**Product**
A tracked bomb disposal robot with a manipulator arm, driven from a distance.

**Who needs it**
- Police and army disposal teams, who have to look at, move or disrupt a device without walking up to it.
- They work in trains, stairwells and streets, and service the robot themselves.

**Getting there**
- Width in travel: 500 mm at most, for train aisles.
- Length in travel, gripper empty: 1,500 mm at most. Height in travel: 1,650 mm at most.
- Mass ready to run, with whatever it holds: 230 kg at most.
- Stairs up to 40°; at least 2.5 km/h on the flat.
- Runs on 24 V for 2 hours of mixed work.
- The crew swaps batteries in the field without handling leads.

**Working there**
- Lifts 11 kg held 1.0 m ahead of its foremost part.
- Grips objects up to 250 mm wide, with at least 200 N.
- Gives a camera view from at least 1.8 m above the floor.
- Control by radio or by cable.
- Two firing circuits for the team's own disruptors.
- One button on the robot stops all motion and blocks firing. Video stays on.

**Must carry**
- The customer's two-armed manipulator: 6.8 kg, held by a grip block 42 mm across.
- That tool's controller with its own battery (about 256 x 272 x 48 mm, 3.2 kg) and its mesh radio (1.2 kg).

**Environment**
- Outdoors in rain, mud and grit; knocks against kerbs and steps.

**Making it**
- 100 a year.
- Our trade is cutting, machining and welding metal plate, tube and bar.
- No budget for press tools or casting patterns. A mould must serve at least 200 pieces a year.

**Design reasoning**

## What the stair and the stretched arm ask for

Two cases size most of the robot: 230 kg on a 40° stair, and 11 kg at full reach.

On the stair, the belt pulls at a radius of 104.6 mm. Each side needs 230 × 9.81 × sin 40° × 0.1046 / 2 = 76 Nm, or 83 Nm with a tenth for drag.

## Layout

| Choice | Taken | Rejected, and why |
|---|---|---|
| Running gear | Short main tracks, 410 between axles, with two pairs of tracked flippers | Fixed tracks as long as the flippers reach: 1,110 of ground contact on a gauge of 404 is 2.7:1 and hard to skid-steer. With flippers raised it is 410 on 296, or 1.4:1 |
| Arm joints | Gearmotor and two planetary stages in a barrel | One 4.6:1 stage: the shoulder motor would have to give nearly 80 Nm |
| Camera height | Telescopic mast, two lifts of 305 | One such lift: lens at 1,677, short of 1,800 |
| Batteries | One pack on a belly hatch | Loose batteries under the lid: boards and leads lie in the way |

The arm stands on a turret at the front and folds back over the hull. Its elbow lies 87 off the upper tube's centre line, so that one 70-high tube can fold over the other.

## Tracks and flippers

One 900 W gearmotor drives each side, the left at the rear axle and the right at the front. A hexagon shaft, 19 across flats, passes through the hollow flipper spindle to a cap on the hub. Each hub is two sprockets back to back, one for the main belt and one for the flipper belt.

Sprockets have eight notches, which gives a belt pitch of 2π × 104.6 / 8 = 82.15. Main belts have 19 lugs and flipper belts 17. They are rubber moulded over endless aramid cords. At 200 and 400 a year, these two moulds are the ones that earn their keep.

Each flipper turns on a crossed roller ring, 55 x 120 x 15, behind a lip seal. Its root plate runs 1 mm from the sprocket while the belt pulls well outboard of it. The root is therefore S355 steel, about three times as stiff as aluminium.

## Torque, axis by axis

Arm weights are estimates: upper arm 11 kg, forearm 6, hand 8.

| Axis | Needs | Has |
|---|---|---|
| Track, each side | 83 Nm | 95 rated, 150 peak |
| Flipper pair | Half the robot at the tips: 115 × 9.81 × 0.35 = 395 Nm | 175 × 52/17 = 535, rated 520 |
| Turret | Stretched arm on a 15° cross slope: 355 × sin 15° = 92 Nm | 41 × 52/17 = 125, rated 120 |
| Shoulder | Load 11 × 9.81 × 1.533 = 165, arm about 190: 355 Nm | 22 × 21.2, less a tenth: 420 |
| Elbow | 100 + about 55 = 155 Nm | 170 |
| Wrist pitch | 69 + about 23 = 92 Nm | 100 |
| Extension | Hand level, with 11 kg: about 1.3 kN on the bushes at a friction of 0.2 is 260 N; with the push 75 off centre, 260 / (1 − 2 × 0.2 × 75/82) = 410 N | 800 N |
| Roll | 11 kg held 100 off centre: 11 Nm | 25 |
| Mast lift | Under 10 kg: 98 N | 150 N |
| Pan, tilt | About 1 Nm | 5 |

Tracks, flippers, turret, pitch joints and roll have brakes. Extension, grip, mast, pan and tilt lock themselves.

In the shoulder's last stage each planet meets the sun with 420 / 4.6 / 4 / 0.0125 = 1.8 kN. Over 21 mm of module 1.25 that is about 220 MPa at the tooth root, so suns and planets are case-hardened.

## A hand that extends and rolls

A box tube slides 150 mm in two laminate bushes. Its tail is scalloped round the wrist barrel, which keeps the bushes' outer edges 82 apart at full stroke.

The grip motor turns with the palm and is fed through a slip ring, so rolling doesn't change the grip. Its Tr12 x 2 screw pulls a bronze nut, which swings the two fingers on eight links. The pads open to about 290 at their heels.

## Pieces and processes

| Family | Material | Process, and what it asks |
|---|---|---|
| Hull sides, sills | 6061 | Milled and welded; ring seats bored in line after welding, as welds pull |
| Pans, body sides, rear box | 5052 | Cut and bent, with inside radii of 4 to 8 |
| Decks, yokes, barrels, mast foot | 6061 | Milled from plate or block |
| Cheeks, links, fingers, flipper plates | 7075 | Milled flat |
| Sprockets, wheels, motor caps | 6061 | Turned, then milled or drilled where needed |
| Arm tubes; mast tubes | 6061; 6063 | Sawn; arm tubes faced to the yokes' span |
| Gear wheels, pinions, suns, planets | 16MnCr5 | Hobbed, case-hardened |
| Spindles, ring gears, carriers | 42CrMo4 | Turned and cut from bar sold tempered |
| Hand bushes; mast guides, track shoes | Phenolic laminate; acetal | Milled |
| Belts | Natural rubber, aramid cords | Moulded as rings |

Motors, actuators, bearings, seals, cameras, radios and switchgear are bought.

## Power, stopping and firing

Two 12 V, 35 Ah lead batteries in series hold 840 Wh. Emptied in two hours they give about three quarters of that, or some 315 W on average. They stand on the hatch with their fuse and a drawer connector. The pack plugs itself in as it is raised.

With its flippers pointing down, the robot stands with about 368 mm under the hatch, or 353 once it is let down on its stands, and the pack is 222 high.

The stop button sits in the contactor's coil circuit, so the drives lose power and the brakes close. It also cuts the feed to the firing circuits. The control board is fed from before the contactor, so video stays on.

## Cables through moving joints

The turret harness is tied on the turret's axis low in the hull. It rises as loose fine cables through the 40 mm neck, and a free length of 275 takes the ±90° twist. Along the arm it loops outside each joint. A coiled cord runs up inside the mast.

## Assembly and service

1. Weld the hull, then bore and tap it.
2. Fit rings, spindles and the bench-built drives, then hubs, belts and flippers.
3. Fit the board tray and the hull's wiring, then the turret deck, with the harness drawn up through its neck, and the rear deck.
4. Build the arm from the shoulder outwards, then fit the mast and its head.
5. Raise the battery pack, tie the harness along the arm, plug it in and close the lid.

The lid comes off for the boards. Each pitch gearmotor comes off by four screws.

## Check against the brief

| Target | Verdict |
|---|---|
| Width 500 | Met: 448 over the tracks |
| Length 1,500 | Met: 1,330, flippers flat |
| Height 1,650 | Met: 1,459 with the camera level, 1,524 at its worst tilt |
| 230 kg | Met by estimate: 207 kg with the two-armed tool; adding up single pieces gives up to 222, or 226 with 11 kg in the tool's place, so the first robot is weighed before release. If it is over, its milled plates must be lightened |
| 40° stair | Torque met; grip and balance to be tested |
| 2.5 km/h | Met: 75 rpm gives 3.0 |
| 24 V, 2 hours | Voltage met; running time to be tested |
| Battery swap | No lead is touched; the stands it needs are to be tested |
| 11 kg at 1.0 m | Met on estimated arm weights: 1.03 m with flippers flat and the hand drawn in, where the wrist needs 52 + 23 = 75 of 100 Nm, the elbow 84 + 55 = 139 of 170 and the shoulder 149 + 190 = 339 of 420. Full extension gives 1.18 m |
| 250 mm opening | Met: about 290 |
| 200 N grip | To be tested; estimate 275 |
| View from 1.8 m | Met: 1.98 |
| Radio and cable control | Met: a radio link and a tether socket |
| Stop and two firing circuits | Provided for the robot's own drives and firing, to be tested on every robot; missed for the customer's tool, which runs on its own battery and isn't stopped. Before release, a relay that the stop circuit holds closed must break the tool's motor supply and leave its cameras on; where its controller allows that, and whether its arms then hold still, has to be worked out with its maker |
| Customer's tool | Fits: the fingers close on its 42 mm block, and a rear box and post carry the rest. Whether the grip holds its 6.8 kg steady is to be tested along with the grip force |
| Rain, mud, knocks | To be tested |
| 100 a year, tooling | Moulds met: only the belts need them. Dies open: the arm's box tubes aren't stock sizes and must be ordered from an extruder, with a die for each of three sections. The buyer has yet to be asked for that cost; without it, the arm must change to stock tube |

The model doesn't yet have the relay for the customer's tool, the controller's limits on reach and flippers, or the stands and trolley for the battery swap.

I accept two trade-offs, the low drain screws and the rocking fingertips. The other three points stay open until their limits are worked out and their tests passed:
- The drain screws hang only about 31 mm above the floor.
- Full reach with a load needs the flippers flat. With them raised or pointing down, the robot could tip over its front axle, and on a cross slope over its side with the arm turned downhill. The controller therefore shortens the permitted reach as the front flippers swing up or down from flat or the turret turns aside, and keeps the flippers flat while the arm is stretched; the limits have to be worked out from the weighed arm and tried with 11 kg, on a cross slope too.
- Elbow and wrist have less than a tenth in hand at full extension, on estimated weights. If the weighed arm is heavier, the controller must limit the extension under load.
- The fingertips can rock by about 1.5 mm, by estimate, with the hand extended.
- A battery swap means undoing twelve screws and lowering a pack of over 23 kg. Hands are then under a robot that could sink, so two welded stands carry its main tracks, and a low lifting trolley the pack. The stands are 320 high, as the tracks hang about 335 up until the robot is let down on them. Stands and trolley are supplied with each robot. The crew has both to bring along, and the stands, which fit only between the lowered flippers, have to be tested under the robot's full weight, and for balance with the pack out.

design.py (build123d, millimetres) builds the pieces and their assembly, and ends with product, the parts list, where each made piece names the folder of its shop programs. Its other words: bodies: what moves as one, the first standing still; joins: how the copies of a body hold; joints: a tree, each at 0 in the pose drawn; stops: copies that meet at the end of a range; loops: pins that close a linkage; couples: gears, screws, belts and cables; springs: their two ends; order: each copy with the way it comes from, and how far; show: about six seconds of the product at work; yearly: how many are made in a year; spec: the ratings, loads, sizes and flows of such a product; drives: what moves each axis; tools: tool points with their payload; harnesses: wires and cables with their ends, holds and runs, cut to length; tolerances: datums, sizes and fits that matter, by piece. Part 1 of 6:

FILE: design.py
import math
from contextlib import contextmanager
from typing import NamedTuple

from build123d import *


X, Y, Z = Vector(1, 0, 0), Vector(0, 1, 0), Vector(0, 0, 1)
LEAD_IN = 0.5
SLIP, TIGHT, SHRUNK, SNUG = 0.04, 0.04, 0.08, 0.02  # play of a pilot; interference of a pressed shaft, of a ring gear, cap or plastic bush, and of a pin or a wheel's bearing

FLIPPER_POSE = {"front": 61, "rear": 26}
UPPER_ARM_POSE, FOREARM_POSE, HAND_POSE = 10, 13, 8
PAN_POSE, TILT_POSE = 20, 18

# Hull
AXLE_X, AXLE_Z = 205, 125
HULL_IN, HULL_OUT, HULL_TOP, HULL_FLOOR = 100, 110, 396, 35
NOSE, TAIL = -394, 305
HULL_LINE = [(NOSE, HULL_TOP), (NOSE, 275), (-250, HULL_FLOOR), (255, HULL_FLOOR), (TAIL, 100), (TAIL, HULL_TOP)]
BELLY, BELLY_BEND = 5, 8
HATCH_END, HATCH_OPENING, SILL_W, SILL_T, HATCH_GASKET, HATCH_GASKET_FREE = 158, 144, 26, 8, 1.6, 2
HATCH_SEAT, HATCH_Z = HULL_FLOOR + BELLY, HULL_FLOOR - HATCH_GASKET
BELLY_LINE, TAIL_LINE = [*HULL_LINE[:3], (-HATCH_END, HULL_FLOOR)], [(HATCH_END, HULL_FLOOR), *HULL_LINE[3:]]
VENT_THREAD, VENT_BORE, VENT_NUT = 40, 32, 8
SKIN, SKIN_BEND = 3, 4
PANEL_HOLE = 22.3  # IEC 60947-5-1
BODY_BOTTOM, BODY_IN, BODY_FLAT, BODY_FACET = 270, 163, 134, 188
BODY_LINE = [(TAIL - 2, HULL_OUT), (BODY_FACET, HULL_OUT), (BODY_FLAT, BODY_IN), (-BODY_FLAT, BODY_IN), (-BODY_FACET, HULL_OUT), (2 - TAIL, HULL_OUT)]
DECK_TOP, LID_END, GASKET, LID = 408, 215, 4, 6
GASKET_FREE, GASKET_W, LIP, LIP_SPOTS = 6, 16, 6, [(226, -59), (226, 59)]
LID_TOP = HULL_TOP + GASKET + LID
RIM_W, RIM_T = 12, 8
TRAY_Z, TRAY, TRAY_X, TRAY_Y, TRAY_EAR = 280, 4, 130, 149, 133
TRAY_TOP = TRAY_Z + TRAY
BATTERY, BATTERY_X = (130, 195, 160), 70.5  # size U1
BATTERY_Z = HATCH_Z + BELLY + SKIN
BATTERY_TOP = BATTERY_Z + BATTERY[2]
BATTERY_POSTS, CLAMP_TOP = [(0, -25), (0, 25)], BATTERY_TOP + 4

# Boards
BOARD, BOARD_LIFT, BOARD_INSET = 1.6, 8, 5
AXIS_BOARD, CONTROL_BOARD = (120, 60), (120, 80)
BOARD_Z = TRAY_TOP + BOARD_LIFT
AXIS_BOARDS = [Pos(x, y, BOARD_Z) * Rot(0, 0, 180 * (y > 0)) for x, y in ((66, -119), (-66, -119), (-66, 119), (66, 119))]
CONTROL_AT = Pos(-66, -42, BOARD_Z)
CHANNEL_X, FEED_X, AXIS_SOCKET_Y = (-36, -10, 16), 39.5, 23
AXIS_PINS = ["BRAKE{}", "+5V", "POS{}", "GND", "MA{}", "GND", "MB{}", None]  # the potentiometer returns on 4, the brake on 6
FEED_PINS = ["+24V", "+24V", None, "CANH", "CANH", "GND", "GND", None, "CANL", "CANL"]
CONTROL_SOCKETS = {  # place, and the nets from pin 1 on
    "supply": ((8, 31), ["+24V", "GND", "CANH", "CANL"]),
    "coil": ((24, 31), ["STOP", "COIL"]),
    "stop": ((52, 22), ["+24V", "STOP"]),
    "key": ((53, -18), ["KEY_FEED", "KEY"]),
    "radio": ((48, 6), ["RADIO", "GND", "TX", "RADIO_RX", "RADIO_VIDEO", "GND", "LISTEN", "TALK"]),
    "tether": ((46, -26), ["TETHER_VIDEO", "GND", "SEND_A", "SEND_B", "TAKE_A", "TAKE_B", "LISTEN", "TALK"]),
    "speaker": ((49, -10), ["+12V", "GND", "TALK", "BEACON"]),
    "drive camera": ((-42, 31), ["+12V_CAM", "GND", "VIDEO1"]),
    "turret": ((-16, 31), ["+12V_CAM", "GND", "VIDEO2", "+5V", "GND", "LISTEN", "+12V_CAM", "GND", "VIDEO3", "ZOOM", "LAMP", "GND"]),
    "firing": ((-51, -27), ["POST1A", "POST1B", "POST2A", "POST2B", "CHASSIS", "CHASSIS"]),
}
BOX_POST, LACING_POSTS = 56, [(-120, 9), (-8, 9)]
LACING_Z = TRAY_TOP + BOX_POST

# Roller ring, gear wheel and pinion of flippers and turret
RING_BORE, RING_D, RING_W, RING_RACE, RING_INNER_PCD, RING_OUTER_PCD = 55, 120, 15, 85, 65, 105
RING_SEAL, RING_SINK = (75, 90, 8), 5.4
RING_PILOT, DOG_W, DOG_H, FLANK_PLAY = 11, 20, 7.5, 0.16
DOWEL, DOWEL_SPOTS = (6, 20), [(0, -31), (0, 31)]
RING_FACE = HULL_OUT - RING_SEAL[2]
SPUR_MODULE, WHEEL_TEETH, PINION_TEETH, SPUR_W, GEAR_W, SPUR_BACKLASH = 2.5, 52, 17, 16, 18, 0.18
SPUR_CENTRES = SPUR_MODULE * (WHEEL_TEETH + PINION_TEETH) / 2
SPUR_Z = RING_FACE - RING_W - GEAR_W
SPLINES, PINION_BORE, SPLINE_D, SPLINE_W = 6, 21, 25, 5  # ISO 14
PINION_SHAFT, PINION_WASHER = 28, (10.5, 30, 2.5)
TRACK_PILOT, LIFT_PILOT, TURRET_PILOT, TRACK_MOTOR_D = 50, 40, 32, 128
CABLE_BORE = 40
DRIVE_PLATE = (59, 67)
RIB_R, RIB_X, RIB_Y, DRIVE_BOSS = 10, 54, (62, 120), (80, 10)
LARGE_DOWEL, ELBOW_DOWEL, JOINT_DOWEL, DOWEL_STANDS = (10, 24), (10, 20), 14, 5
SHAFT_FLATS, SHAFT_START = 19, 42

# Running gear; pairs are distances from the middle of the hull
FLIPPER, ROOT_BORE = 350, 48
ROOT_RELIEF_AT, ROOT_RELIEF_R = (190, 207), 200  # keeps the upright root off the body's facet
ROOT, OUTER_PLATE, TENSION_PLATE = (115, 125), (170, 180), (110, 125)
SPROCKET_IN, SPROCKET_W, FLANGE, BELT_W = 126, 49, 3, 38
SPROCKET_OUT = SPROCKET_IN + 2 * SPROCKET_W
MAIN_BELT_Y, FLIPPER_BELT_Y = SPROCKET_IN + FLANGE + BELT_W / 2, SPROCKET_OUT - FLANGE - BELT_W / 2
SPROCKET_R, TIP_R, IDLER_R, ROLLER_R = 103, 88, 46, 31
SPROCKET_LIP, TIP_LIP = 220, 186
NOTCHES, NOTCH_W, NOTCH_R = 8, 32, 90
BAND, CLEAT, LUG, LUG_W = 10, 12, 10, 14
CORDS, CORDS_W = (1, 2.2), 34  # from and to, under a belt's inner face
CORD_DEPTH = sum(CORDS) / 2
BELT_PITCH, MAIN_LUGS, FLIPPER_LUGS = 2 * math.pi * (SPROCKET_R + CORD_DEPTH) / NOTCHES, 19, 17  # the sprockets' pitch, on the line of the cords
CAP_D, CAP_T = 140, 10
SHAFT_PIN, SHAFT_PIN_Z = (4, 24), SPROCKET_OUT - CAP_T - 2  # keeps the drive shaft behind its cap
IDLER_AT, ROLLERS_AT, MAIN_IDLER_Z = (186, 48.5), [(143, -65), (230, -62)], 171
BLOCK_SPOTS = [(150, -22), (186, -52), (222, -20)]
BLOCK_DOWEL, BLOCK_DOWEL_SPOTS = (10, OUTER_PLATE[1] - ROOT[0]), [(168, -32), (244, -18)]
SHOE_TOP = 84
TENSION_WASHER = (8.4, 16, 1.6)  # ISO 7089, it bridges a tension plate's slot
HUB_BEARING, WHEEL_BEARING = (40, 68, 15), (15, 35, 15.9)  # 6008 and 3202
HUB_SEAT, HUB_PILOT, SHOE_SLEEVE = 17, 62, 9
WHEEL_SEAT, WHEEL_W, WHEEL_WASHER = 14, BELT_W + 2 * FLANGE, (10.5, 20, 2)
WHEEL_SHOULDER, NOTCH_DEPTH = WHEEL_SEAT + WHEEL_BEARING[2], (WHEEL_W + LUG_W) / 2 + 0.5

# Turret and arm
TURRET_X, TURRET_PLATE, TURRET_PINION_ANGLE = -314, (446, 462), -52
TURRET_MOTOR_Z, SHOULDER_Z, NECK_NOTCH, NECK_SILL = 57, 537, 16, DECK_TOP + 4
NECK_BUNDLE, GROMMET_EYE, TWIST_FOOT, MOUNT_H = 13, 14, 215, 14
UPPER_ARM, ELBOW_CRANK, FOREARM = 602, 87, 290
ARM_TUBE = (70, 95, 5.5)  # high, wide, wall, as extruded
UPPER_TUBE, FORE_TUBE = (82, 532), (52, 235)
TUBE_R, PLUG = 3, 64
YOKE, YOKE_RECESS = (47, 57), 1.5
MITRE, MITRE_GAP, KNEE_ANGLE, KNEE_LENGTH = 30, 0.3, 52, 95  # the upper arm's end, and the knee that carries it on to the elbow
ELBOW_R, ELBOW_BELLY, ELBOW_THROAT = 49, (-9, -9), (-84, -21)
WAIST_W, WAIST_HALF = 13, 35
ELBOW_TANG, FORE_PLUG, TANG_RELIEF = 504, 100, 9
YOKE_STEP, YOKE_HEAD, YOKE_TAIL = 94, 62, 54  # the foot of an elbow yoke's ramp, and its faces before and after it
SUN_TEETH, PLANET_TEETH, RING_TEETH, PLANET_BACKLASH = 20, 26, 72, 0.08
PLANETS, PLANET_PHASE, HALF_TOOTH = 4, 15, 180 / SUN_TEETH
STAGE_RATIO = 1 + RING_TEETH / SUN_TEETH
BARREL_HALF, SEAL_Z, RING_GEAR, NECK_END, MOTOR_FACE = 41.8, 37, (-35, 19), -59, -66
PLANET_W, CARRIER_T, END_PLAY, PLANET_PIN, NEEDLE = 21, 11, 0.25, 10, (10, 14, 10)
PIN_LENGTH = {"Input": 28, "Output": 32}
PIN_DEPTH = {stage: LEAD_IN + length - PLANET_W - END_PLAY for stage, length in PIN_LENGTH.items()}
CARRIER_Z = RING_GEAR[0] + PLANET_W + 2 * END_PLAY
CARRIER_SPAN, SUN_SPAN = (CARRIER_Z, CARRIER_Z + CARRIER_T), (CARRIER_Z, RING_GEAR[1] - END_PLAY)
RING_PIN, RING_PIN_ANGLE = (5, 14), {"Shoulder": 270, "Elbow": 157, "Wrist": 0}
RING_PIN_AT = Pos(0, 0, sum(CARRIER_SPAN) / 2) * Plane.YZ.location
NECK_BEARING, SEAL_W = (50, 65, 7), 5  # 6810
GEARBOX, GEARBOX_T, CAN_OFFSET = ((-28, 32), (-36, 28)), 48, -12
MOTOR_PILOT, MOTOR_SHAFT = 28, 14


class Joint(NamedTuple):
    """The sizes of a planetary pitch joint."""
    module: float
    barrel: int
    ring: int
    bearing: tuple
    seal: int
    screw: int
    screw_circle: int
    cap_circle: int

    @property
    def orbit(self):
        return self.module * (SUN_TEETH + PLANET_TEETH) / 2

    @property
    def carrier(self):
        return self.bearing[0] + 4


LARGE = Joint(1.25, 146, 100, (70, 90, 10), 78, 8, 48, 128)  # shoulder
SMALL = Joint(0.8, 90, 68, NECK_BEARING, 62, 6, 38, 79)  # elbow and wrist

# Hand, from the wrist's axis
WRIST_TUBE, WRIST_SPAN, SCALLOP = (91, 95, 6.5), (33, 258), SMALL.barrel + 3
SLIDE_TUBE, SLIDE_SPAN, EXTENSION = (73, 77, 3), (WRIST_SPAN[0], 266), 150
SLIDE_STOCK, SLIDE_R = (74, 78, 3.5), 6  # as extruded; its four sides are then faced
GUIDE, GUIDE_FLANGE, GUIDE_PLAY, SEAT_PLAY, KEEPER_TIP = 20, 3, 0.3, 0.3, 1.5
WRIST_GUIDE_PLAY, WRIST_SLIDER_PLAY, WRIST_GUIDE_FLANGE = 0.1, 0.15, 7  # over both sides
SLIDE_FACE = SLIDE_SPAN[1] + 10
BULKHEAD, WIPER_T = (49, 57), 2
WRIST_RIB, WRIST_RIB_H, WRIST_SCREW_SINK = [(45, 0, 9), (139, 0, 9)], 3, 1
PUSHER_BASE, PUSHER_Z, SLIDE_LEAD_Y = 60, 75, 30
ROLL_BACK, ROLL_FACE, ROLL_BORE = SLIDE_SPAN[1] - 90, SLIDE_FACE + 1, 13
GRIP_MOTOR_FACE, GRIP_LEAD_R = ROLL_BACK - 10, 25
PALM, PALM_FLOOR, PALM_NOSE, CHEEK = (297, 322), 307, (353, 378), (16, 22)
GRIP_SCREW, GRIP_PITCH, SCREW_BUSH = 12, 2, (14, 20)  # Tr12 x 2
NUT, NUT_HALF, NUT_LUG, NUT_PIN_Y = (-6, 12), 8, 5, 16  # from the line of its pins
LEVER, LEVER_ANGLE, COUPLER, LINK_BUSH = 17.5, -114.5, 18, 8
DRIVE_LINK = ((342, 31), (440, 37))
GUIDE_LINK = ((328, 53), (417, 60))
LINK_Z, LINK_T, LINK_W, LINK_PIN, PIN_PLAY = 10.3, 5, 14, 6, 0.05
FINGER_PIN, PIVOT_PIN = 30, 45
FINGER_T, FINGER_TIP, FINGER_GAP, PAD = 20, 558, 21, (40, 3)
FINGER_SWING, GRIP_RING_X = (-11.9, 84), 485
RAIL_TOP = 60

# Mast, from its own upright axis; the riser and the knob from the robot's
MAST_AT, FOOT_PLATE, FOOT_TOP, MAST_PLATE = (-7, -120), (505, 525), 660, 6
RISER_X, RISER_BACK, KNOB_AT = (-160, -95), -72, (-142, -126, 538)
KNOB_D, KNOB_RIM, KNOB_FLUTES, KNOB_CAP = 66, (8, 22), 16, (24, 3)
HOLDER_X, HOLDER_T, HOLDER_LEDGE, MICROPHONE_AT, WINDSCREEN = (-56, 36), 30, (28, 38), (36, -22, 17), (52, 48)  # these and the tool socket's sizes are from the knob's seat; the thickness keeps the knob inboard of the raised flipper
SOCKET_Y, SOCKET_TOP, SOCKET_BORE, SOCKET_AT, SOCKET_PIN_AT, SOCKET_PIN_DEPTH, LEVER_Z = (-20, 10), 65, 12, (5, -5), (-48, -8), 8, 57  # set back, so that the lever swings behind the knob
MAST_Y, MAST_STAGE, MAST_PUSHER = 12, 305, 374
OUTER_TUBE, MIDDLE_TUBE, INNER_TUBE = (50, 50, 2.5), (40, 40, 2.5), (30, 30, 2.5)
COLLAR_Z, COLLAR_T, PAN_FLOOR, PAN_BOX_TOP, PAN_Z = FOOT_TOP + MAST_PLATE + MAST_PUSHER, 12, 1074, 1200, 1208
OUTER_SPAN, MIDDLE_SPAN, INNER_SPAN = (FOOT_PLATE[1], 1036), (562, COLLAR_Z + COLLAR_T), (586, PAN_FLOOR)
LOWER_PUSHER_AT, UPPER_PUSHER_AT, HANGER_AT, HANGER_D = (16, -30), (-23, -30), (-1, -42), 10
FOOT_BOX, PAN_BOX = (90, 90, 4), (86, 86, 3)
CORD_FLAT, CORD_Z, CORD_FOOT, CORD_FLANGE, CORD_HEAD = 12, 537, 30, (36, 3), 24
HEAD_BEARING, HEAD_HUB, HEAD_WALL, HEAD_GEARBOX = (25, 37, 7), 10, 10, 22  # 6805
TILT_Z, TILT_SIDE, TILT_COVER = 164, 20, -32
TILT_BASE, TILT_HALF, TILT_BASE_SIDE, TILT_PLINTH = (23, 86), 52, 28, 27
TOWER_FRONT, TOWER_TOP, TILT_WALL = -32, TILT_Z + 36, 9
COVER_HALF, COVER_T, SIDE_CAP_T = 47, 6, 6
SIDE_CAP_FRONT, SIDE_CAP_BROW, ACCESS_AT, ACCESS_D = -27, 140, (9, 134), 44
CAMERA_X, CAMERA_W, CAMERA_HALF = (-66, 146), 70, 38

# Rear box
BOX_X, BOX_Y, BOX_Z = (305, 578), (-130, -68), (DECK_TOP, 700)
PANEL_X, PANEL_Z, PANEL_T = (333, 560), (430, 570), 2
PANEL_SOCKETS = [(369, 548, 28), (407, 548, 18), (452, 548, 20), (487, 548, 20), (524, 548, 20), (398, 468, 46)]  # x, z, diameter
GUARD_AT = (524, 480)
COLUMN_X, COLUMN_T = (313, 353), 20
POST_X, POST_TUBE, POST_SPAN, POST_PLATE = 407, (35, 35, 3), (610, 1042), 8
POST_Y = BOX_Y[0] - POST_PLATE - POST_TUBE[0] / 2
WHIP_X, WHIP_Y, AERIAL_BAR = (353, 430), -54, (680, 688)

# Frames. On an axle or a link, x runs along it and z along its hinge.
FLIP, ABOUT = Rot(180, 0, 0), Rot(0, 0, 180)
SIDES = {1: Location(), -1: FLIP}
ALONG_X = Plane.YZ.location
HULL_SIDES = {"left": Plane.XZ.location, "right": ABOUT * Plane.XZ.location}
AXLES = {"front": HULL_SIDES["right"] * Pos(AXLE_X, AXLE_Z), "rear": HULL_SIDES["left"] * Pos(AXLE_X, AXLE_Z)}
TURRET = Pos(TURRET_X, 0, DECK_TOP - HULL_OUT)
TURRET_MOTOR = TURRET * Rot(0, 0, TURRET_PINION_ANGLE) * Pos(SPUR_CENTRES, 0, TURRET_MOTOR_Z) * Rot(0, 0, -TURRET_PINION_ANGLE)
SHOULDER = Pos(TURRET_X, 0, SHOULDER_Z) * HULL_SIDES["right"]
UPPER = Pos(TURRET_X, 0, SHOULDER_Z) * HULL_SIDES["left"] * Rot(0, 0, UPPER_ARM_POSE)
ELBOW = UPPER * Pos(UPPER_ARM, ELBOW_CRANK)
FORE = ELBOW * Rot(0, 0, 180 - UPPER_ARM_POSE - FOREARM_POSE)
WRIST = FORE * Pos(FOREARM, 0)
HAND = WRIST * Rot(0, 0, FOREARM_POSE - HAND_POSE) * FLIP
HAND_PUSHER = Pos(PUSHER_BASE, 0, PUSHER_Z) * ALONG_X
WRIST_GUIDE, WRIST_SLIDER = Pos(WRIST_SPAN[1], 0) * ALONG_X, Pos(SLIDE_SPAN[0], 0) * ALONG_X
MAST = Pos(*MAST_AT)
OUTER_GUIDE, MIDDLE_GUIDE, MIDDLE_SLIDER, INNER_SLIDER = (Pos(0, MAST_Y, z) * Rot(0, 0, 90) for z in (OUTER_SPAN[1], MIDDLE_SPAN[1], MIDDLE_SPAN[0], INNER_SPAN[0]))
LOWER_PUSHER = Pos(*LOWER_PUSHER_AT, FOOT_TOP + MAST_PLATE)
UPPER_PUSHER = Pos(*UPPER_PUSHER_AT, PAN_FLOOR) * Rot(0, 0, -90) * FLIP
PAN = MAST * Pos(0, 0, PAN_Z) * Rot(0, 0, PAN_POSE)
TILT_AXIS = Plane((0, TILT_SIDE, TILT_Z), x_dir=-Z, z_dir=Y).location
CAMERA = PAN * Pos(0, TILT_SIDE + HEAD_HUB, TILT_Z) * Rot(0, -TILT_POSE, 0)
CAMERA_HUB = Plane((0, -HEAD_HUB, 0), x_dir=-Z, z_dir=Y).location
STOP_BUTTON, ARMING_KEY, ISOLATOR = Pos(256, 77, DECK_TOP), Pos(TAIL, 40, 358) * ALONG_X, Pos(TAIL, 32, 296) * ALONG_X
TETHER_SOCKET = Pos(TAIL, 0, 215) * ALONG_X
CHARGE_SOCKET, CHARGE_FUSE = Pos(TAIL, 81, 329) * ALONG_X, Pos(TAIL, -60, 296) * ALONG_X
CHIN, KEEL = (Vector(x, 0, z) for x, z in HULL_LINE[1:3])
AIR_INLET, AIR_OUTLET = Plane(CHIN, x_dir=-Y, z_dir=Y.cross(KEEL - CHIN)).location * Pos(60, -45), Pos(TAIL, -45, 362) * ALONG_X
DRIVE_CAMERA = Pos(NOSE, 0, 322) * ABOUT * ALONG_X
SPEAKER, DATA_RADIO = Pos(146, -38, LID_TOP), Pos(280, 5, DECK_TOP)
RADIO_SOCKET, AERIAL_SOCKETS = Pos(-22, 0), [Pos(48, -30, z) * ALONG_X for z in (110, 85)]  # on the data radio
GREEN_RADIO = Pos(POST_X, POST_Y, POST_SPAN[1] + MAST_PLATE)
SWITCHGEAR = {  # place, and length, width and height
    "Traction amplifier": (Pos(66, -42, TRAY_TOP), (92, 76, 32)),
    "Fuse block": (Pos(-70, 45, TRAY_TOP), (84, 50, 26)),
    "Contactor": (Pos(30, 43, TRAY_TOP) * Rot(0, 0, 90), (54, 44, 44)),
}

# ---------------------------------------------------------------- screws

PITCH = {3: 0.5, 4: 0.7, 5: 0.8, 6: 1, 8: 1.25, 10: 1.5}
CLEARANCE = {3: 3.4, 4: 4.5, 5: 5.5, 6: 6.6, 8: 9, 10: 11}
STANDARD = {"Cap": "ISO4762", "Button": "ISO7380", "Sunk": "ISO10642", "Set": "ISO4026"}
HEAD_D = {"Cap": {3: 5.5, 4: 7, 5: 8.5, 6: 10, 8: 13, 10: 16}, "Button": {3: 5.7, 4: 7.6, 5: 9.5, 6: 10.5, 8: 14, 10: 17.5}, "Sunk": {d: 2.24 * d for d in PITCH}}


class Screws(NamedTuple):
    """A set of like screws. grip: from the head's seat to the tapped piece. seats: a place for each, z pointing out."""
    head: str
    d: int
    length: int
    grip: float
    seats: list


def facing(way, points):
    return [Plane(tuple(p), z_dir=way).location for p in points]


def on(z, spots, frame=Location()):
    return [frame * Pos(x, y, z) for x, y in spots]


def under(z, spots):
    return [Pos(x, y, z) * FLIP for x, y in spots]


def both(z, spots):
    return on(z, spots) + under(-z, spots)


def polar(r, degrees):
    return r * math.cos(math.radians(degrees)), r * math.sin(math.radians(degrees))


def circle_of(count, d, first=0):
    return [polar(d / 2, first + 360 * k / count) for k in range(count)]


def grid(xs, ys):
    return [(x, y) for x in xs for y in ys]


def pair(half, middle=0):
    return middle - half, middle + half


def board_holes(size):
    return grid(pair(size[0] / 2 - BOARD_INSET), pair(size[1] / 2 - BOARD_INSET))


def output_screws(joint, face=YOKE[1]):
    return Screws("Sunk", joint.screw, face - YOKE[0] + 10, face - YOKE[0] - YOKE_RECESS, on(face, circle_of(6, joint.screw_circle, 30)))


def cap_screws(joint):
    return Screws("Sunk", 4, 12, YOKE[0] - 1 - BARREL_HALF, under(1 - YOKE[0], circle_of(6, joint.cap_circle, 30)))


def plug_spots(start):
    return grid(pair(17, start + PLUG / 2), pair(17))


def yoke_dowels(start):
    return [(start + PLUG / 2 + x, y) for x, y in circle_of(4, 42)]


def output_dowels(joint):
    return circle_of(6, joint.screw_circle)


def yoke_screws(start):
    return Screws("Sunk", 8, 30, YOKE[1] - BARREL_HALF, both(YOKE[1], plug_spots(start)))


def tang_screws(end):
    return Screws("Sunk", 6, 20, YOKE[0] - BARREL_HALF, both(YOKE[0], plug_spots(end - PLUG)))


def keeper_screws(tube, z, top):
    """Set screws in two walls of a box tube, which stand out of them into a bush."""
    rows = pair(22) if tube[0] > 60 else [0]
    return Screws("Set", 3, 4, 0, [seat for side in pair(1) for seat in facing(Y * side, [(x, side * top, z) for x in rows])])


def guide_keepers(tube):
    return keeper_screws(tube, 5 - GUIDE, tube[1] / 2 - tube[2] - KEEPER_TIP + 4)


def slider_keepers(tube):
    return keeper_screws(tube, GUIDE - 5, tube[1] / 2 + KEEPER_TIP)


# On an axle, z pointing out of the hull
RING_SCREWS = Screws("Cap", 5, 16, RING_W - RING_SINK, under(RING_FACE - RING_W + RING_SINK, circle_of(8, RING_OUTER_PCD, 22.5)))
GEAR_SCREWS = Screws("Cap", 5, 16, GEAR_W - 8, under(SPUR_Z + 8, circle_of(4, RING_INNER_PCD, 22.5)))
ROOT_SCREWS = Screws("Cap", 5, 30, ROOT[1] - RING_FACE, on(ROOT[1], circle_of(8, RING_INNER_PCD, 22.5)))
RIB_SCREWS = Screws("Sunk", 8, 25, HULL_OUT - HULL_IN, on(HULL_OUT, grid(pair(RIB_X), RIB_Y)))
BOSS_SCREW = RIB_SCREWS._replace(seats=on(HULL_OUT, [DRIVE_BOSS]))
RIB_DOWELS = grid(pair(RIB_X), [sum(RIB_Y) / 2])
PINION_SCREW = Screws("Button", 10, 20, PINION_WASHER[2], [Pos(0, 0, SPUR_W + PINION_WASHER[2])])
TRACK_MOTOR_SCREWS = Screws("Sunk", 6, 20, 8, on(DRIVE_PLATE[1], circle_of(8, 72, 22.5)))
LIFT_MOTOR_SCREWS = Screws("Sunk", 6, 20, 8, on(DRIVE_PLATE[1], grid(pair(28), pair(26, SPUR_CENTRES))))
BLOCK_SCREWS = Screws("Cap", 8, 65, OUTER_PLATE[1] - ROOT[1], on(OUTER_PLATE[1], BLOCK_SPOTS))
# On a sprocket or a wheel
HUB_SCREWS = Screws("Cap", 8, 45, 30, under(SPROCKET_W - 30, circle_of(3, 104, 30)))
DRIVE_CAP_SCREWS = Screws("Cap", 6, 16, 4, under(CAP_T - 4, circle_of(6, 84)))
IDLE_CAP_SCREWS = Screws("Sunk", 6, 20, CAP_T, under(0, circle_of(3, 84)))
WHEEL_SCREW = Screws("Button", 10, 45, WHEEL_SHOULDER + WHEEL_WASHER[2], [Pos(0, 0, WHEEL_SHOULDER + WHEEL_WASHER[2])])
TENSION_SCREW = WHEEL_SCREW._replace(length=55)
# On a side of the hull
TENSION_PLATE_SCREWS = Screws("Cap", 8, 30, TENSION_PLATE[1] - TENSION_PLATE[0] + TENSION_WASHER[2], on(TENSION_PLATE[1] + TENSION_WASHER[2], grid(pair(36), [248])))
SHOE_SCREWS = Screws("Cap", 6, 30, 21, on(HULL_OUT + 21, grid(range(-60, 61, 40), [52]) + grid(pair(40), [72])))
# On the hull
RIM_Y = pair((HULL_IN + HULL_OUT) / 2)
DECK_SCREWS = Screws("Sunk", 5, 25, DECK_TOP - HULL_TOP, on(DECK_TOP, grid((-378, -329, -280, -231, 231, 287), RIM_Y)))
LID_SPOTS = grid(pair(152), pair(137)) + grid(pair(100), pair(BODY_IN - RIM_W / 2))
LID_SCREWS = Screws("Shoulder", 5, 19.5, LID + GASKET, on(LID_TOP, LID_SPOTS))
LIP_SCREWS = Screws("Button", 5, 12, LIP, under(HULL_TOP - LIP, LIP_SPOTS))
TRAY_SCREWS = Screws("Sunk", 5, 16, TRAY, on(TRAY_TOP, grid(pair(TRAY_EAR), RIM_Y)))
DRAIN_SCREW = Screws("Button", 8, 10, 0, under(HULL_FLOOR, grid(pair(AXLE_X), [0])))
EARTH_SCREW = Screws("Button", 5, 10, 1, facing(-Y, [(-165, HULL_IN - 1, 372)]))  # on bare metal
HATCH_SPOTS = grid(range(-120, 121, 80), RIM_Y) + grid(pair(HATCH_OPENING + 6), pair(40))
HATCH_SCREWS = Screws("Sunk", 5, 16, HATCH_SEAT - HATCH_Z, under(HATCH_Z, HATCH_SPOTS))
BATTERY_POST_SCREWS = Screws("Sunk", 5, 20, BELLY + SKIN, under(HATCH_Z, BATTERY_POSTS))
BATTERY_CLAMP_SCREWS = Screws("Cap", 5, 20, 8.5, on(CLAMP_TOP + 4, BATTERY_POSTS))
PACK_SOCKET_SCREWS = Screws("Cap", 4, 12, 8, under(TRAY_Z - 8, BATTERY_POSTS))
BOARD_FEET = [at * Pos(*p) for at, size in [(CONTROL_AT, CONTROL_BOARD), *((at, AXIS_BOARD) for at in AXIS_BOARDS)] for p in board_holes(size)]
BOARD_SCREWS = Screws("Cap", 3, 6, BOARD, [foot * Pos(0, 0, BOARD) for foot in BOARD_FEET])
LACING_FOOT_SCREWS = Screws("Button", 5, 12, TRAY, under(TRAY_Z, LACING_POSTS))
LACING_SCREWS = Screws("Button", 5, 12, SKIN, on(LACING_Z + SKIN, LACING_POSTS))
SWITCHGEAR_SCREWS = Screws("Cap", 4, 8, 4, [seat for at, size in SWITCHGEAR.values() for seat in on(4, grid(pair(size[0] / 2 + 7), [0]), at)])
DRIVE_CAMERA_SCREWS = Screws("Button", 4, 10, 4, on(4, grid(pair(22), pair(22))))
SPEAKER_SCREWS = Screws("Cap", 4, 12, LID, under(-LID, grid(pair(26), [0])))
DATA_RADIO_SCREWS = Screws("Cap", 5, 20, 12, under(-12, grid((-36, 6), pair(32))))
LEAD_POST_SCREW = Screws("Cap", 6, 16, LID, under(LID_TOP - LID, [(192, -66)]))
# On the turret
NECK_SCREWS = Screws("Cap", 5, 60, 53, on(TURRET_PLATE[1] - 9, circle_of(8, RING_INNER_PCD, 22.5), Pos(TURRET_X, 0)))
TURRET_RIB_SPOTS, TURRET_DOWELS = [(-44, -16), (30, 36), (32, -18)], [(-64, -16), (28, 55)]
TURRET_MOTOR_SCREWS = Screws("Sunk", 5, 16, 8, on(8, circle_of(4, 47)))
TURRET_DECK_SCREWS = Screws("Sunk", 8, 25, DECK_TOP - HULL_TOP, on(HULL_OUT - TURRET_MOTOR_Z, TURRET_RIB_SPOTS))
SHOULDER_FOOT_SCREWS = Screws("Button", 8, 30, 14, on(TURRET_PLATE[1] + 14, grid(pair(87, TURRET_X), pair(28))))
RISER_SCREWS = Screws("Cap", 8, 70, 54, on(FOOT_PLATE[1] - 9, [(-146, -92), (-109, -92)]))
KNOB_SCREW = Screws("Cap", 8, 45, HOLDER_T, facing(-Y, [Vector(KNOB_AT) - Y * HOLDER_T]))
TOOL_SOCKET_SCREWS = Screws("Cap", 5, 35, SOCKET_TOP - HOLDER_LEDGE[1], on(SOCKET_TOP, grid((-32, -11, 20), [-8])))
LEVER_SCREW = Screws("Cap", 6, 10, 2, facing(-Y, [(SOCKET_AT[0], SOCKET_Y[0] - 2, LEVER_Z)]))
# On a pitch joint, the forearm and the hand
MOTOR_FLANGE_SCREWS = Screws("Sunk", 4, 16, NECK_END - MOTOR_FACE, under(MOTOR_FACE, circle_of(8, 40, 22.5)))
GEARMOTOR_SCREWS = Screws("Cap", 4, 55, GEARBOX_T, under(MOTOR_FACE - GEARBOX_T, grid(*((low + 5.5, high - 5.5) for low, high in GEARBOX))))
ELBOW_YOKE_SCREWS = Screws("Sunk", 8, 25, YOKE_TAIL - BARREL_HALF, both(YOKE_TAIL, plug_spots(FORE_PLUG)))
REST_SPOTS = [(136, ARM_TUBE[0] / 2, 30), (251, ARM_TUBE[0] / 2, 30)]
REST_SCREWS = Screws("Cap", 4, 20, 15.5, facing(Y, [Vector(p) + Y * 15.5 for p in REST_SPOTS]))
FIRING_BOX_SCREWS = Screws("Cap", 4, 35, 30, facing(-Y, [(x, -ARM_TUBE[0] / 2 - 30, z) for x, z in ((133, -12), (163, 32))]))
WRIST_YOKE_SCREWS = Screws("Sunk", 5, 14, 10 - WRIST_SCREW_SINK, both(YOKE[1] - WRIST_SCREW_SINK, grid((72, 108, 144), pair(17))))  # their tips stay 1 short of the slider's bore
BULKHEAD_SCREWS = Screws("Sunk", 3, 10, SLIDE_TUBE[2] + 0.2, [seat for s in pair(1) for seat in facing(Y * s, [(sum(BULKHEAD) / 2, s * SLIDE_TUBE[0] / 2, 0)])])
WRIST_DOWELS = grid((60, 158), [0])
RAIL_SCREWS = Screws("Sunk", 5, 20, RAIL_TOP - WRIST_TUBE[0] / 2, facing(Y, [(x, RAIL_TOP, 0) for x in (110, 190)]))
ARM_CAMERA_SCREWS = Screws("Sunk", 4, 12, 6, facing(-Y, [(x, RAIL_TOP - 6, 0) for x in (215, 245)]))
BRACKET_SCREWS = Screws("Cap", 5, 45, 36, on(YOKE[1] + 36, grid([PUSHER_BASE - 6], pair(21))))
PUSHER_SCREWS = Screws("Cap", 3, 12, 7, on(7, grid(pair(12), pair(12))))
EXTENSION_ROD_SCREW = Screws("Sunk", 5, 20, 10, facing(X, [(SLIDE_FACE, 0, PUSHER_Z)]))
ROLL_SCREWS = Screws("Sunk", 4, 20, 10, on(SLIDE_FACE, circle_of(4, 56, 45), ALONG_X))
GRIP_MOTOR_SCREWS = Screws("Cap", 3, 10, 4, [ALONG_X * seat for seat in under(GRIP_MOTOR_FACE - 4, circle_of(6, 50))])
PALM_SCREWS = Screws("Sunk", 5, 40, PALM_FLOOR - ROLL_FACE, on(PALM_FLOOR, grid(pair(13), pair(8)), ALONG_X))
CHEEK_SCREWS = Screws("Sunk", 4, 16, 6, both(CHEEK[1], grid([315], pair(29.5)) + grid((360, 371), [0])))
# On the mast and its head
FOOT_COVER_SCREWS = Screws("Cap", 4, 12, SKIN, under(FOOT_PLATE[0] - SKIN, [(-68, 6), (-52, -22), *grid(range(-39, 28, 22), [-40]), *grid((-39, 27), [40])]))
LOWER_ROD_SCREW = Screws("Sunk", 5, 20, COLLAR_T, on(COLLAR_Z + COLLAR_T, [LOWER_PUSHER_AT]))
HANGER_SCREW = Screws("Sunk", 5, 20, COLLAR_T, on(COLLAR_Z + COLLAR_T, [HANGER_AT]))
HANGER_FOOT_SCREWS = Screws("Sunk", 5, 16, MAST_PLATE, under(PAN_FLOOR - MAST_PUSHER - MAST_PLATE, [HANGER_AT, UPPER_PUSHER_AT]))
PAN_LID_SCREWS = Screws("Sunk", 3, 10, 3.2, [seat for s in (1, -1) for seat in facing(Y * s, [(x, s * PAN_BOX[0] / 2, PAN_BOX_TOP - 6) for x in pair(28)])])
HEAD_HUB_SCREWS = Screws("Sunk", 4, 16, 8, under(HEAD_HUB - 8, circle_of(4, 40, 45)))
HEAD_MOTOR_SCREWS = Screws("Cap", 4, 30, HEAD_GEARBOX, under(-HEAD_WALL - HEAD_GEARBOX, grid([-17], pair(17))))
COVER_SPOTS = grid(pair(COVER_HALF - 5), (32, 76)) + grid((TOWER_FRONT + TILT_WALL / 2, COVER_HALF - 5), (148, 188))
TILT_COVER_SCREWS = Screws("Sunk", 3, 12, COVER_T, facing(-Y, [(x, TILT_COVER - COVER_T, z) for x, z in COVER_SPOTS]))
SIDE_CAP_SPOTS = [(ACCESS_AT[0] + x, ACCESS_AT[1] + z) for x, z in circle_of(6, 62, 30)] + grid(pair(18, ACCESS_AT[0]), [33])
SIDE_CAP_SCREWS = Screws("Sunk", 3, 12, SIDE_CAP_T, facing(-Y, [(x, TILT_COVER - COVER_T - SIDE_CAP_T, z) for x, z in SIDE_CAP_SPOTS]))
CAMERA_LID_SCREWS = Screws("Sunk", 3, 10, SKIN, on(CAMERA_HALF + SKIN, grid((CAMERA_X[0] + 6, CAMERA_X[1] - 6), (6, CAMERA_W - 6))))
ZOOM_SCREWS = Screws("Sunk", 3, 10, 4, under(-CAMERA_HALF, grid((-30, 25), [42])))
LAMP_SCREWS = Screws("Cap", 3, 8, SKIN, under(CAMERA_HALF, grid((-45, -5), [CAMERA_W / 2])))
# On the rear box
BOX_FOOT_SCREWS = Screws("Cap", 8, 30, DECK_TOP - HULL_TOP + SKIN, under(HULL_TOP, grid((322, 344), (-118, -90))))
PANEL_SPOTS, POST_PLATE_SPOTS = grid((342, 551), (439, 561)), grid((320, 342, 455), (622, 682))
BOX_POST_SPOTS = [(x, z) for x, z in PANEL_SPOTS + POST_PLATE_SPOTS if x > COLUMN_X[1]]
PANEL_SCREWS = Screws("Button", 5, 16, PANEL_T + SKIN, on(PANEL_T - BOX_Y[0], PANEL_SPOTS, HULL_SIDES["left"]))
POST_PLATE_SCREWS = Screws("Sunk", 5, 20, POST_PLATE + SKIN, on(POST_PLATE - BOX_Y[0], POST_PLATE_SPOTS, HULL_SIDES["left"]))
BOX_BACK_SCREWS = Screws("Button", 5, 12, SKIN, facing(Y, [(x, BOX_Y[1], z) for x, z in BOX_POST_SPOTS]))
MODULE_SCREWS = Screws("Button", 5, 12, SKIN, facing(Y, [(x, BOX_Y[1], z) for x, z in ((380, 450), (510, 450), (510, 660))]))
POST_SCREWS = Screws("Button", 5, 10, POST_TUBE[2], on(POST_TUBE[2] + POST_PLATE - BOX_Y[0], grid(pair(8.5, POST_X), (628, 678)), HULL_SIDES["left"]))
AERIAL_BAR_SCREWS = Screws("Button", 4, 10, SKIN, facing(-Y, [(x, BOX_Y[1] - SKIN, sum(AERIAL_BAR) / 2) for x in pair(22, sum(WHIP_X) / 2)]))
RADIO_SCREWS = Screws("Cap", 4, 12, MAST_PLATE, under(-MAST_PLATE, grid([0], pair(27))))

# ---------------------------------------------------------------- sketches and features


def rect(xs, ys, r=0):
    with BuildSketch() as sketch:
        with Locations((sum(xs) / 2, sum(ys) / 2)):
            size = abs(xs[1] - xs[0]), abs(ys[1] - ys[0])
            RectangleRounded(*size, r) if r else Rectangle(*size)
    return sketch.sketch


def disc(d, spots=((0, 0),)):
    with BuildSketch() as sketch:
        with Locations(*spots):
            Circle(d / 2)
    return sketch.sketch


def hexagon(flats):
    with BuildSketch() as sketch:
        RegularPolygon(flats / 2, 6, major_radius=False)
    return sketch.sketch


def rounded(shape, corners):
    """The sketch with a radius at the corner nearest to each (x, y, radius)."""
    with BuildSketch() as sketch:
        add(shape)
        for x, y, r in corners:
            fillet(sketch.vertices().sort_by_distance((x, y, 0))[0], r)
    return sketch.sketch


def outline(*corners):
    """A polygon of (x, y), or (x, y, radius) at a round corner."""
    with BuildSketch() as sketch:
        with BuildLine():
            Polyline(*[c[:2] for c in corners], close=True)
        make_face()
    return rounded(sketch.sketch, [c for c in corners if len(c) > 2])


def wrap_line(circles):
    """The closed line that runs anticlockwise round circles (x, y, r). One with a negative r presses it in from outside."""
    if len(circles) == 1:
        return [Pos(circles[0][:2]) * Edge.make_circle(circles[0][2])]
    tangents = []
    for (x0, y0, r0), (x1, y1, r1) in zip(circles, circles[1:] + circles[:1]):
        heading = math.atan2(y1 - y0, x1 - x0) - math.asin((r1 - r0) / math.hypot(x1 - x0, y1 - y0))
        out = Vector(math.sin(heading), -math.cos(heading))
        tangents.append((Vector(x0, y0) + out * r0, Vector(x1, y1) + out * r1))
    edges = []
    for (before, arrive), (leave, after) in zip(tangents[-1:] + tangents, tangents):
        edges += [Edge.make_tangent_arc(arrive, arrive - before, leave), Edge.make_line(leave, after)]
    return edges


def wrap(*circles):
    return Sketch([Face(Wire(wrap_line(list(circles))))])


def tube_section(size, r=TUBE_R):
    a, b, wall = size
    return rect(pair(a / 2), pair(b / 2), r) - rect(pair(a / 2 - wall), pair(b / 2 - wall), max(r - wall, 0))


def faced_section(size):
    """A box tube whose two sides are milled to the span of the yokes, as that sets the joint's bearings."""
    return tube_section(size) & rect(pair(size[0]), pair(YOKE[0]))


def folded(line, t, bend):
    """The section of a bent sheet that lies to the left of a line of corners (to its right if t is negative)."""
    points = [Vector(p) for p in line]
    ways = [(b - a).normalized() for a, b in zip(points, points[1:])]
    near, far = [], []
    for p, a, b in zip(points, ways[:1] + ways, ways + ways[-1:]):
        q = p + Z.cross(a + b) * (t / (1 + a.dot(b)))
        turn = a.cross(b).Z * t
        radii = [(bend + abs(t),), (bend,)][::1 if turn > 0 else -1] if abs(turn) > 1e-9 else [(), ()]
        near.append((p.X, p.Y, *radii[0]))
        far.append((q.X, q.Y, *radii[1]))
    return outline(*near, *far[::-1])


def gear(module, teeth, backlash, tip=1.0, root=1.25):
    """Involute teeth of 20 degrees, the first on +x. tip and root: in modules from the pitch circle."""
    pitch, pressure = module * teeth / 2, math.radians(20)
    base, top, bottom = pitch * math.cos(pressure), pitch + tip * module, pitch - root * module
    start = max(base, bottom)

    def flank(r, tooth, side):
        roll = math.acos(base / max(r, base))
        half = (math.pi * module / 2 - backlash) / (2 * pitch) + math.tan(pressure) - pressure - math.tan(roll) + roll
        return polar(r, 360 * tooth / teeth + side * math.degrees(half))

    edges = []
    for k in range(teeth):
        for side in (-1, 1):
            edges.append(Edge.make_three_point_arc(*(flank(r, k, side) for r in (start, (3 * start + 2 * top) / 5, top))))
            if bottom < base:
                edges.append(Edge.make_line(flank(bottom, k, side), flank(base, k, side)))
        edges += [Edge.make_line(flank(top, k, -1), flank(top, k, 1)), Edge.make_line(flank(bottom, k, 1), flank(bottom, k + 1, -1))]
    return Sketch([Face(Wire(edges))])


def pad(sketch, start, end, plane=Plane.XY, mode=Mode.ADD):
    """Extrudes a sketch between two heights over a plane."""
    extrude(plane.offset(min(start, end)) * sketch, abs(end - start), dir=plane.z_dir, mode=mode)


def pocket(sketch, start, end, plane=Plane.XY):
    pad(sketch, start, end, plane, Mode.SUBTRACT)


def half_section(corners):
    """The half section through (diameter, z), or (diameter, z, chamfer) at a broken corner."""
    points, line = [Vector(c[0] / 2, 0, c[1]) for c in corners], []
    for k, (p, corner) in enumerate(zip(points, corners)):
        line += [p + (q - p).normalized() * corner[2] for q in (points[k - 1], points[(k + 1) % len(points)])] if len(corner) > 2 else [p]
    return Face(Wire.make_polygon(line))


def turned(*corners, at=(Location(),), mode=Mode.ADD):
    """Revolves a half section about z, at each place."""
    body = Solid.revolve(half_section(corners), 360, Axis.Z)
    add([place * body for place in at], mode=mode)


def bore(*corners, at=(Location(),)):
    turned((0, corners[0][1]), *corners, (0, corners[-1][1]), at=at, mode=Mode.SUBTRACT)


def mouth(d, z, inward):
    """The corners of a bore's chamfered mouth."""
    return (d + 2 * LEAD_IN, z), (d, z + inward * LEAD_IN)


def clear(screws, frame=Location(), sink=0):
    """Clearance holes for a set of screws, whose heads' seats lie sink under the face."""
    d, head = CLEARANCE[screws.d], HEAD_D[screws.head][screws.d]
    top = [(head + 2 * sink, sink), (d, (d - head) / 2)] if screws.head == "Sunk" else [(head + 1, sink), (head + 1, 0), (d, 0)] if sink else [(d, 0)]
    bore(*top, (d, -screws.grip), at=[frame * seat for seat in screws.seats])


def tap(screws, frame=Location(), through=0):
    """Tapped holes for a set of screws: through a wall of that thickness, or blind, with run-out and drill point."""
    d, pitch, at = screws.d, PITCH[screws.d], [frame * seat for seat in screws.seats]
    if through:
        bore((d, -screws.grip), (d, -screws.grip - through), at=at)
    else:
        thread, hole, core = screws.length + 2 * pitch, screws.length + 4 * pitch, round(d - pitch + 0.01, 1)
        turned((0, -screws.grip), (d, -screws.grip), (d, -thread), (core, -thread), (core, -hole), (0, -hole - 0.182 * core), at=at, mode=Mode.SUBTRACT)


def pin_holes(d, depth, at):
    """Blind reamed holes that run along z from each place."""
    pilot = round(d - 0.2, 1)
    turned((0, 0), (d, 0), (d, depth), (pilot, depth), (pilot, depth + 1), (0, depth + 1 + 0.182 * pilot), at=at, mode=Mode.SUBTRACT)


def threads(screws, frame=Location(), through=0):
    """The tapped holes of a bought unit, for the list of pieces."""
    ends = lambda seat, depth: tuple((frame * seat * Pos(0, 0, -depth)).position)
    return [{"male": False, "d": screws.d, "pitch": PITCH[screws.d], "from": ends(s, screws.grip), "to": ends(s, screws.grip + through if through else screws.length + 2 * PITCH[screws.d])} for s in screws.seats]


def stud(d, length, pitch=None):
    return [{"male": True, "d": d, "pitch": pitch or PITCH[d], "from": (0, 0, 0), "to": (0, 0, -length)}]


def spacer(d, length, screw, depth=0):
    """A round post, tapped at both ends to that depth, or right through."""
    with BuildPart() as part:
        turned((0, 0), (d, 0, LEAD_IN), (d, length, LEAD_IN), (0, length))
        ends = Screws("Cap", screw, depth, 0, [Pos(0, 0, length), FLIP])
        tap(ends, through=0 if depth else length / 2)
    return part.part

# ---------------------------------------------------------------- hull


def hull_side(side):
    """A side plate with the seats of two roller rings. The left one carries the rear drive, the right one the front drive."""
    sign = 1 if side == "left" else -1
    with BuildPart() as part:
        notch = [(150, HULL_TOP), (150, TRAY_Z, 6), (-150, TRAY_Z, 6), (-150, HULL_TOP)]
        hatch = rect(pair(HATCH_END), (0, HATCH_SEAT), 1)
        pad(outline(HULL_LINE[0], *[(*p, BELLY + BELLY_BEND) for p in HULL_LINE[1:-1]], HULL_LINE[-1], *notch) - hatch, sign * HULL_IN, sign * HULL_OUT, Plane.XZ)
        for x in pair(AXLE_X):
            axle = HULL_SIDES[side] * Pos(x, AXLE_Z)
            ring_seat(axle, HULL_IN)
            clear(RIB_SCREWS, axle)
            pocket(disc(LARGE_DOWEL[0] - SNUG, RIB_DOWELS), HULL_IN, HULL_OUT, Plane(axle))
        clear(BOSS_SCREW, HULL_SIDES[side] * Pos(AXLE_X, AXLE_Z))
        for screws in (TENSION_PLATE_SCREWS, SHOE_SCREWS):
            tap(screws, HULL_SIDES[side], through=HULL_OUT - HULL_IN)
        for screws in (DECK_SCREWS, TRAY_SCREWS, HATCH_SCREWS):
            tap(screws)
        tap(EARTH_SCREW, through=HULL_OUT - HULL_IN)
    return part.part


def ring_seat(axle, inside):
    """The recess of a roller ring, the bore of its seal and its tapped holes."""
    bore(*mouth(RING_D + SLIP, inside, 1), (RING_D + SLIP, RING_FACE), (RING_SEAL[1], RING_FACE), *mouth(RING_SEAL[1], HULL_OUT, -1)[::-1], at=[axle])
    tap(RING_SCREWS, axle, through=RING_SEAL[2])


def make_left_hull_side():
    return hull_side("left")


def make_right_hull_side():
    return hull_side("right")


def make_belly_pan():
    with BuildPart() as part:
        pad(folded(BELLY_LINE, BELLY, BELLY_BEND), *pair(HULL_IN), Plane.XZ)
        bore((VENT_THREAD + 0.5, 0), (VENT_THREAD + 0.5, -BELLY), at=[AIR_INLET])
        bore((36, 0), (36, -BELLY), at=[DRIVE_CAMERA])
        tap(DRIVE_CAMERA_SCREWS, DRIVE_CAMERA, through=BELLY)
        tap(DRAIN_SCREW, through=BELLY)
    return part.part


def make_tail_pan():
    with BuildPart() as part:
        pad(folded(TAIL_LINE, BELLY, BELLY_BEND), *pair(HULL_IN), Plane.XZ)
        bore((PANEL_HOLE, 0), (PANEL_HOLE, -BELLY), at=[ARMING_KEY, ISOLATOR, CHARGE_SOCKET, CHARGE_FUSE, TETHER_SOCKET])
        bore((VENT_THREAD + 0.5, 0), (VENT_THREAD + 0.5, -BELLY), at=[AIR_OUTLET])
        tap(DRAIN_SCREW, through=BELLY)
    return part.part


def make_hatch_sill():  # laps a pan's edge, and ties the hull's sides together at each end of the hatch
    with BuildPart() as part:
        pad(rect((HATCH_OPENING, HATCH_OPENING + SILL_W), pair(HULL_IN)), HATCH_SEAT, HATCH_SEAT + SILL_T)
        tap(HATCH_SCREWS, through=SILL_T)
    return part.part


def hatch_outline():
    return rect(pair(HATCH_END - 1), pair(HULL_OUT + SKIN), 3)


def make_hatch_gasket():  # squeezed by a fifth
    with BuildPart() as part:
        pad(hatch_outline() - rect(pair(HATCH_OPENING), pair(HULL_IN), 2) - disc(CLEARANCE[HATCH_SCREWS.d], HATCH_SPOTS), 0, HATCH_GASKET_FREE)
    return part.part


def make_battery_hatch():  # the floor of the battery pack
    with BuildPart() as part:
        pad(hatch_outline(), HATCH_Z, HATCH_Z + BELLY)
        clear(HATCH_SCREWS)
        clear(BATTERY_POST_SCREWS)
    return part.part


TAB_FACE = MOUNT_H + NECK_BUNDLE / 2


def make_harness_tab():  # holds the turret's harness on the turret's axis, far below the neck
    with BuildPart() as part:
        strip = rect((NOSE, TURRET_X + 10), pair(15, TWIST_FOOT), 3)
        pad((strip & outline(*HULL_LINE)) - folded(BELLY_LINE, BELLY, BELLY_BEND), TAB_FACE, TAB_FACE + BELLY, Plane.XZ)
    return part.part


def make_body_side():
    with BuildPart() as part:
        pad(folded(BODY_LINE, -SKIN, SKIN_BEND), BODY_BOTTOM, HULL_TOP)
    return part.part


def bulge():
    """The room between a hull side and a body side, less the two tips that the welds fill."""
    return outline(*[(*p, r) for p, r in zip(BODY_LINE[1:-1], (SKIN + SKIN_BEND, SKIN_BEND, SKIN_BEND, SKIN + SKIN_BEND))], BODY_LINE[-1], (0, 0), BODY_LINE[0]) & rect(pair(BODY_FACET - 1), (HULL_OUT, BODY_IN))


def make_body_floor():
    with BuildPart() as part:
        pad(bulge(), BODY_BOTTOM, BODY_BOTTOM + SKIN)
    return part.part


def make_body_rim():  # the seat of the lid's gasket along a bulge
    with BuildPart() as part:
        pad(bulge() - lid_outline(SKIN + RIM_W), HULL_TOP - RIM_T, HULL_TOP)
        tap(LID_SCREWS, through=RIM_T)
    return part.part


BATTERY_END = BATTERY_X + BATTERY[0] / 2 + SKIN_BEND
BATTERY_TRAY_LINE = [(-BATTERY_END, BATTERY_Z + 25), (-BATTERY_END, BATTERY_Z), (BATTERY_END, BATTERY_Z), (BATTERY_END, BATTERY_Z + 25)]


def make_battery_tray():
    with BuildPart() as part:
        pad(folded(BATTERY_TRAY_LINE, -SKIN, SKIN_BEND), *pair(52), Plane.XZ)
        clear(BATTERY_POST_SCREWS)
    return part.part


def make_battery_post():  # a little short, so that the clamp bears on the batteries
    return spacer(10, BATTERY[2] - 0.5, 5, 12)


def make_battery_clamp():
    with BuildPart() as part:
        pad(rect(pair(45), pair(38), 8), BATTERY_TOP, CLAMP_TOP)
        clear(BATTERY_CLAMP_SCREWS)
    return part.part


def make_battery_pad():  # a buffer on a side of the hull, which the batteries slide past
    with BuildPart() as part:
        pad(rect(pair(115), pair(20), 4), 0, 2)
    return part.part


def make_board_tray():
    with BuildPart() as part:
        pad(rect(pair(TRAY_X), pair(TRAY_Y), 6) + [wrap((-TRAY_EAR, y, 9), (TRAY_EAR, y, 9)) for y in RIM_Y], TRAY_Z, TRAY_TOP)
        clear(TRAY_SCREWS)
        clear(LACING_FOOT_SCREWS)
        tap(SWITCHGEAR_SCREWS, through=TRAY)
        tap(PACK_SOCKET_SCREWS, through=TRAY)
        tap(BOARD_SCREWS._replace(grip=BOARD + BOARD_LIFT), through=TRAY)
    return part.part


def make_lacing_bar():  # the harnesses are tied to it
    with BuildPart() as part:
        pad(wrap(*[(*p, 8) for p in LACING_POSTS]), LACING_Z, LACING_Z + SKIN)
        clear(LACING_SCREWS)
    return part.part


def lid_outline(inset=0):
    flank, bulge = HULL_OUT + SKIN - inset, BODY_IN + SKIN - inset
    half = [(LID_END - 0.5 - inset, flank), (BODY_FACET + 1 - inset / 2, flank, 6), (BODY_FLAT + 1 - inset / 2, bulge, 6)]
    half += [(-x, *rest) for x, *rest in half[::-1]]
    return outline(*half, *[(x, -y, *rest) for x, y, *rest in half[::-1]])


def make_lid_gasket():  # squeezed by a third
    with BuildPart() as part:
        pad(lid_outline() - lid_outline(GASKET_W) - disc(6.2, LID_SPOTS), HULL_TOP, HULL_TOP + GASKET_FREE)
    return part.part


def make_lid():
    with BuildPart() as part:
        pad(lid_outline() - disc(7, LID_SPOTS), LID_TOP - LID, LID_TOP)
        clear(LEAD_POST_SCREW)
        clear(SPEAKER_SCREWS, SPEAKER)
        bore((20, 0), (20, -LID), at=[SPEAKER])
    return part.part


def make_tether_post():
    with BuildPart() as part:
        turned((0, 0), (20, 0, LEAD_IN), (20, 152, 2), (0, 152))
        tap(LEAD_POST_SCREW._replace(seats=under(-LID, [(0, 0)])))
    return part.part


def make_deck_lip():  # under the edge of each deck, it carries the lid's gasket across the hull
    with BuildPart() as part:
        strip = rect((LID_END - GASKET_W - 1, LID_END + 3), pair(HULL_IN - 0.5), 1)
        pad(strip + [wrap((LID_END - 6, y, 8), (x, y, 8)) for x, y in LIP_SPOTS], HULL_TOP - LIP, HULL_TOP)
        clear(LIP_SCREWS)
    return part.part


def make_turret_deck():
    with BuildPart() as part:
        pad(rect((NOSE, -LID_END), pair(HULL_OUT + SKIN), 3), HULL_TOP, DECK_TOP)
        ring_seat(TURRET, HULL_OUT - DECK_TOP + HULL_TOP)
        clear(DECK_SCREWS)
        clear(TURRET_DECK_SCREWS, TURRET_MOTOR)
        pocket(disc(LARGE_DOWEL[0] - SNUG, TURRET_DOWELS), 0, HULL_OUT - TURRET_MOTOR_Z, Plane(TURRET_MOTOR))
        tap(LIP_SCREWS, ABOUT)
    return part.part


def make_rear_deck():
    edge = HULL_OUT + SKIN
    with BuildPart() as part:
        pad(outline((LID_END, edge, 3), (LID_END, -edge, 3), (TAIL - 4, -edge, 6), (TAIL - 4, BOX_Y[0], 3), (372, BOX_Y[0], 6), (372, BOX_Y[1], 6), (335, -45, 12), (335, edge, 12)), HULL_TOP, DECK_TOP)
        clear(DECK_SCREWS)
        clear(DATA_RADIO_SCREWS, DATA_RADIO)
        bore((28, 0), (28, -12), at=[DATA_RADIO * RADIO_SOCKET])
        bore((48, -BELLY), (48, HULL_TOP - DECK_TOP), at=[STOP_BUTTON])
        bore((PANEL_HOLE, 0), (PANEL_HOLE, -BELLY), at=[STOP_BUTTON])
        clear(BOX_FOOT_SCREWS)
        tap(LIP_SCREWS)
    return part.part


# ---------------------------------------------------------------- axles, flippers and tracks


RIB_ENDS = [(x, y, RIB_R) for x, y in ((RIB_X, RIB_Y[0]), (RIB_X, RIB_Y[1]), (-RIB_X, RIB_Y[1]), (-RIB_X, RIB_Y[0]))]


def pilot_bore(d, span, y=0):
    bore(*mouth(d + SLIP, span[0], 1), (d + SLIP, span[1]), at=[Pos(0, y)])
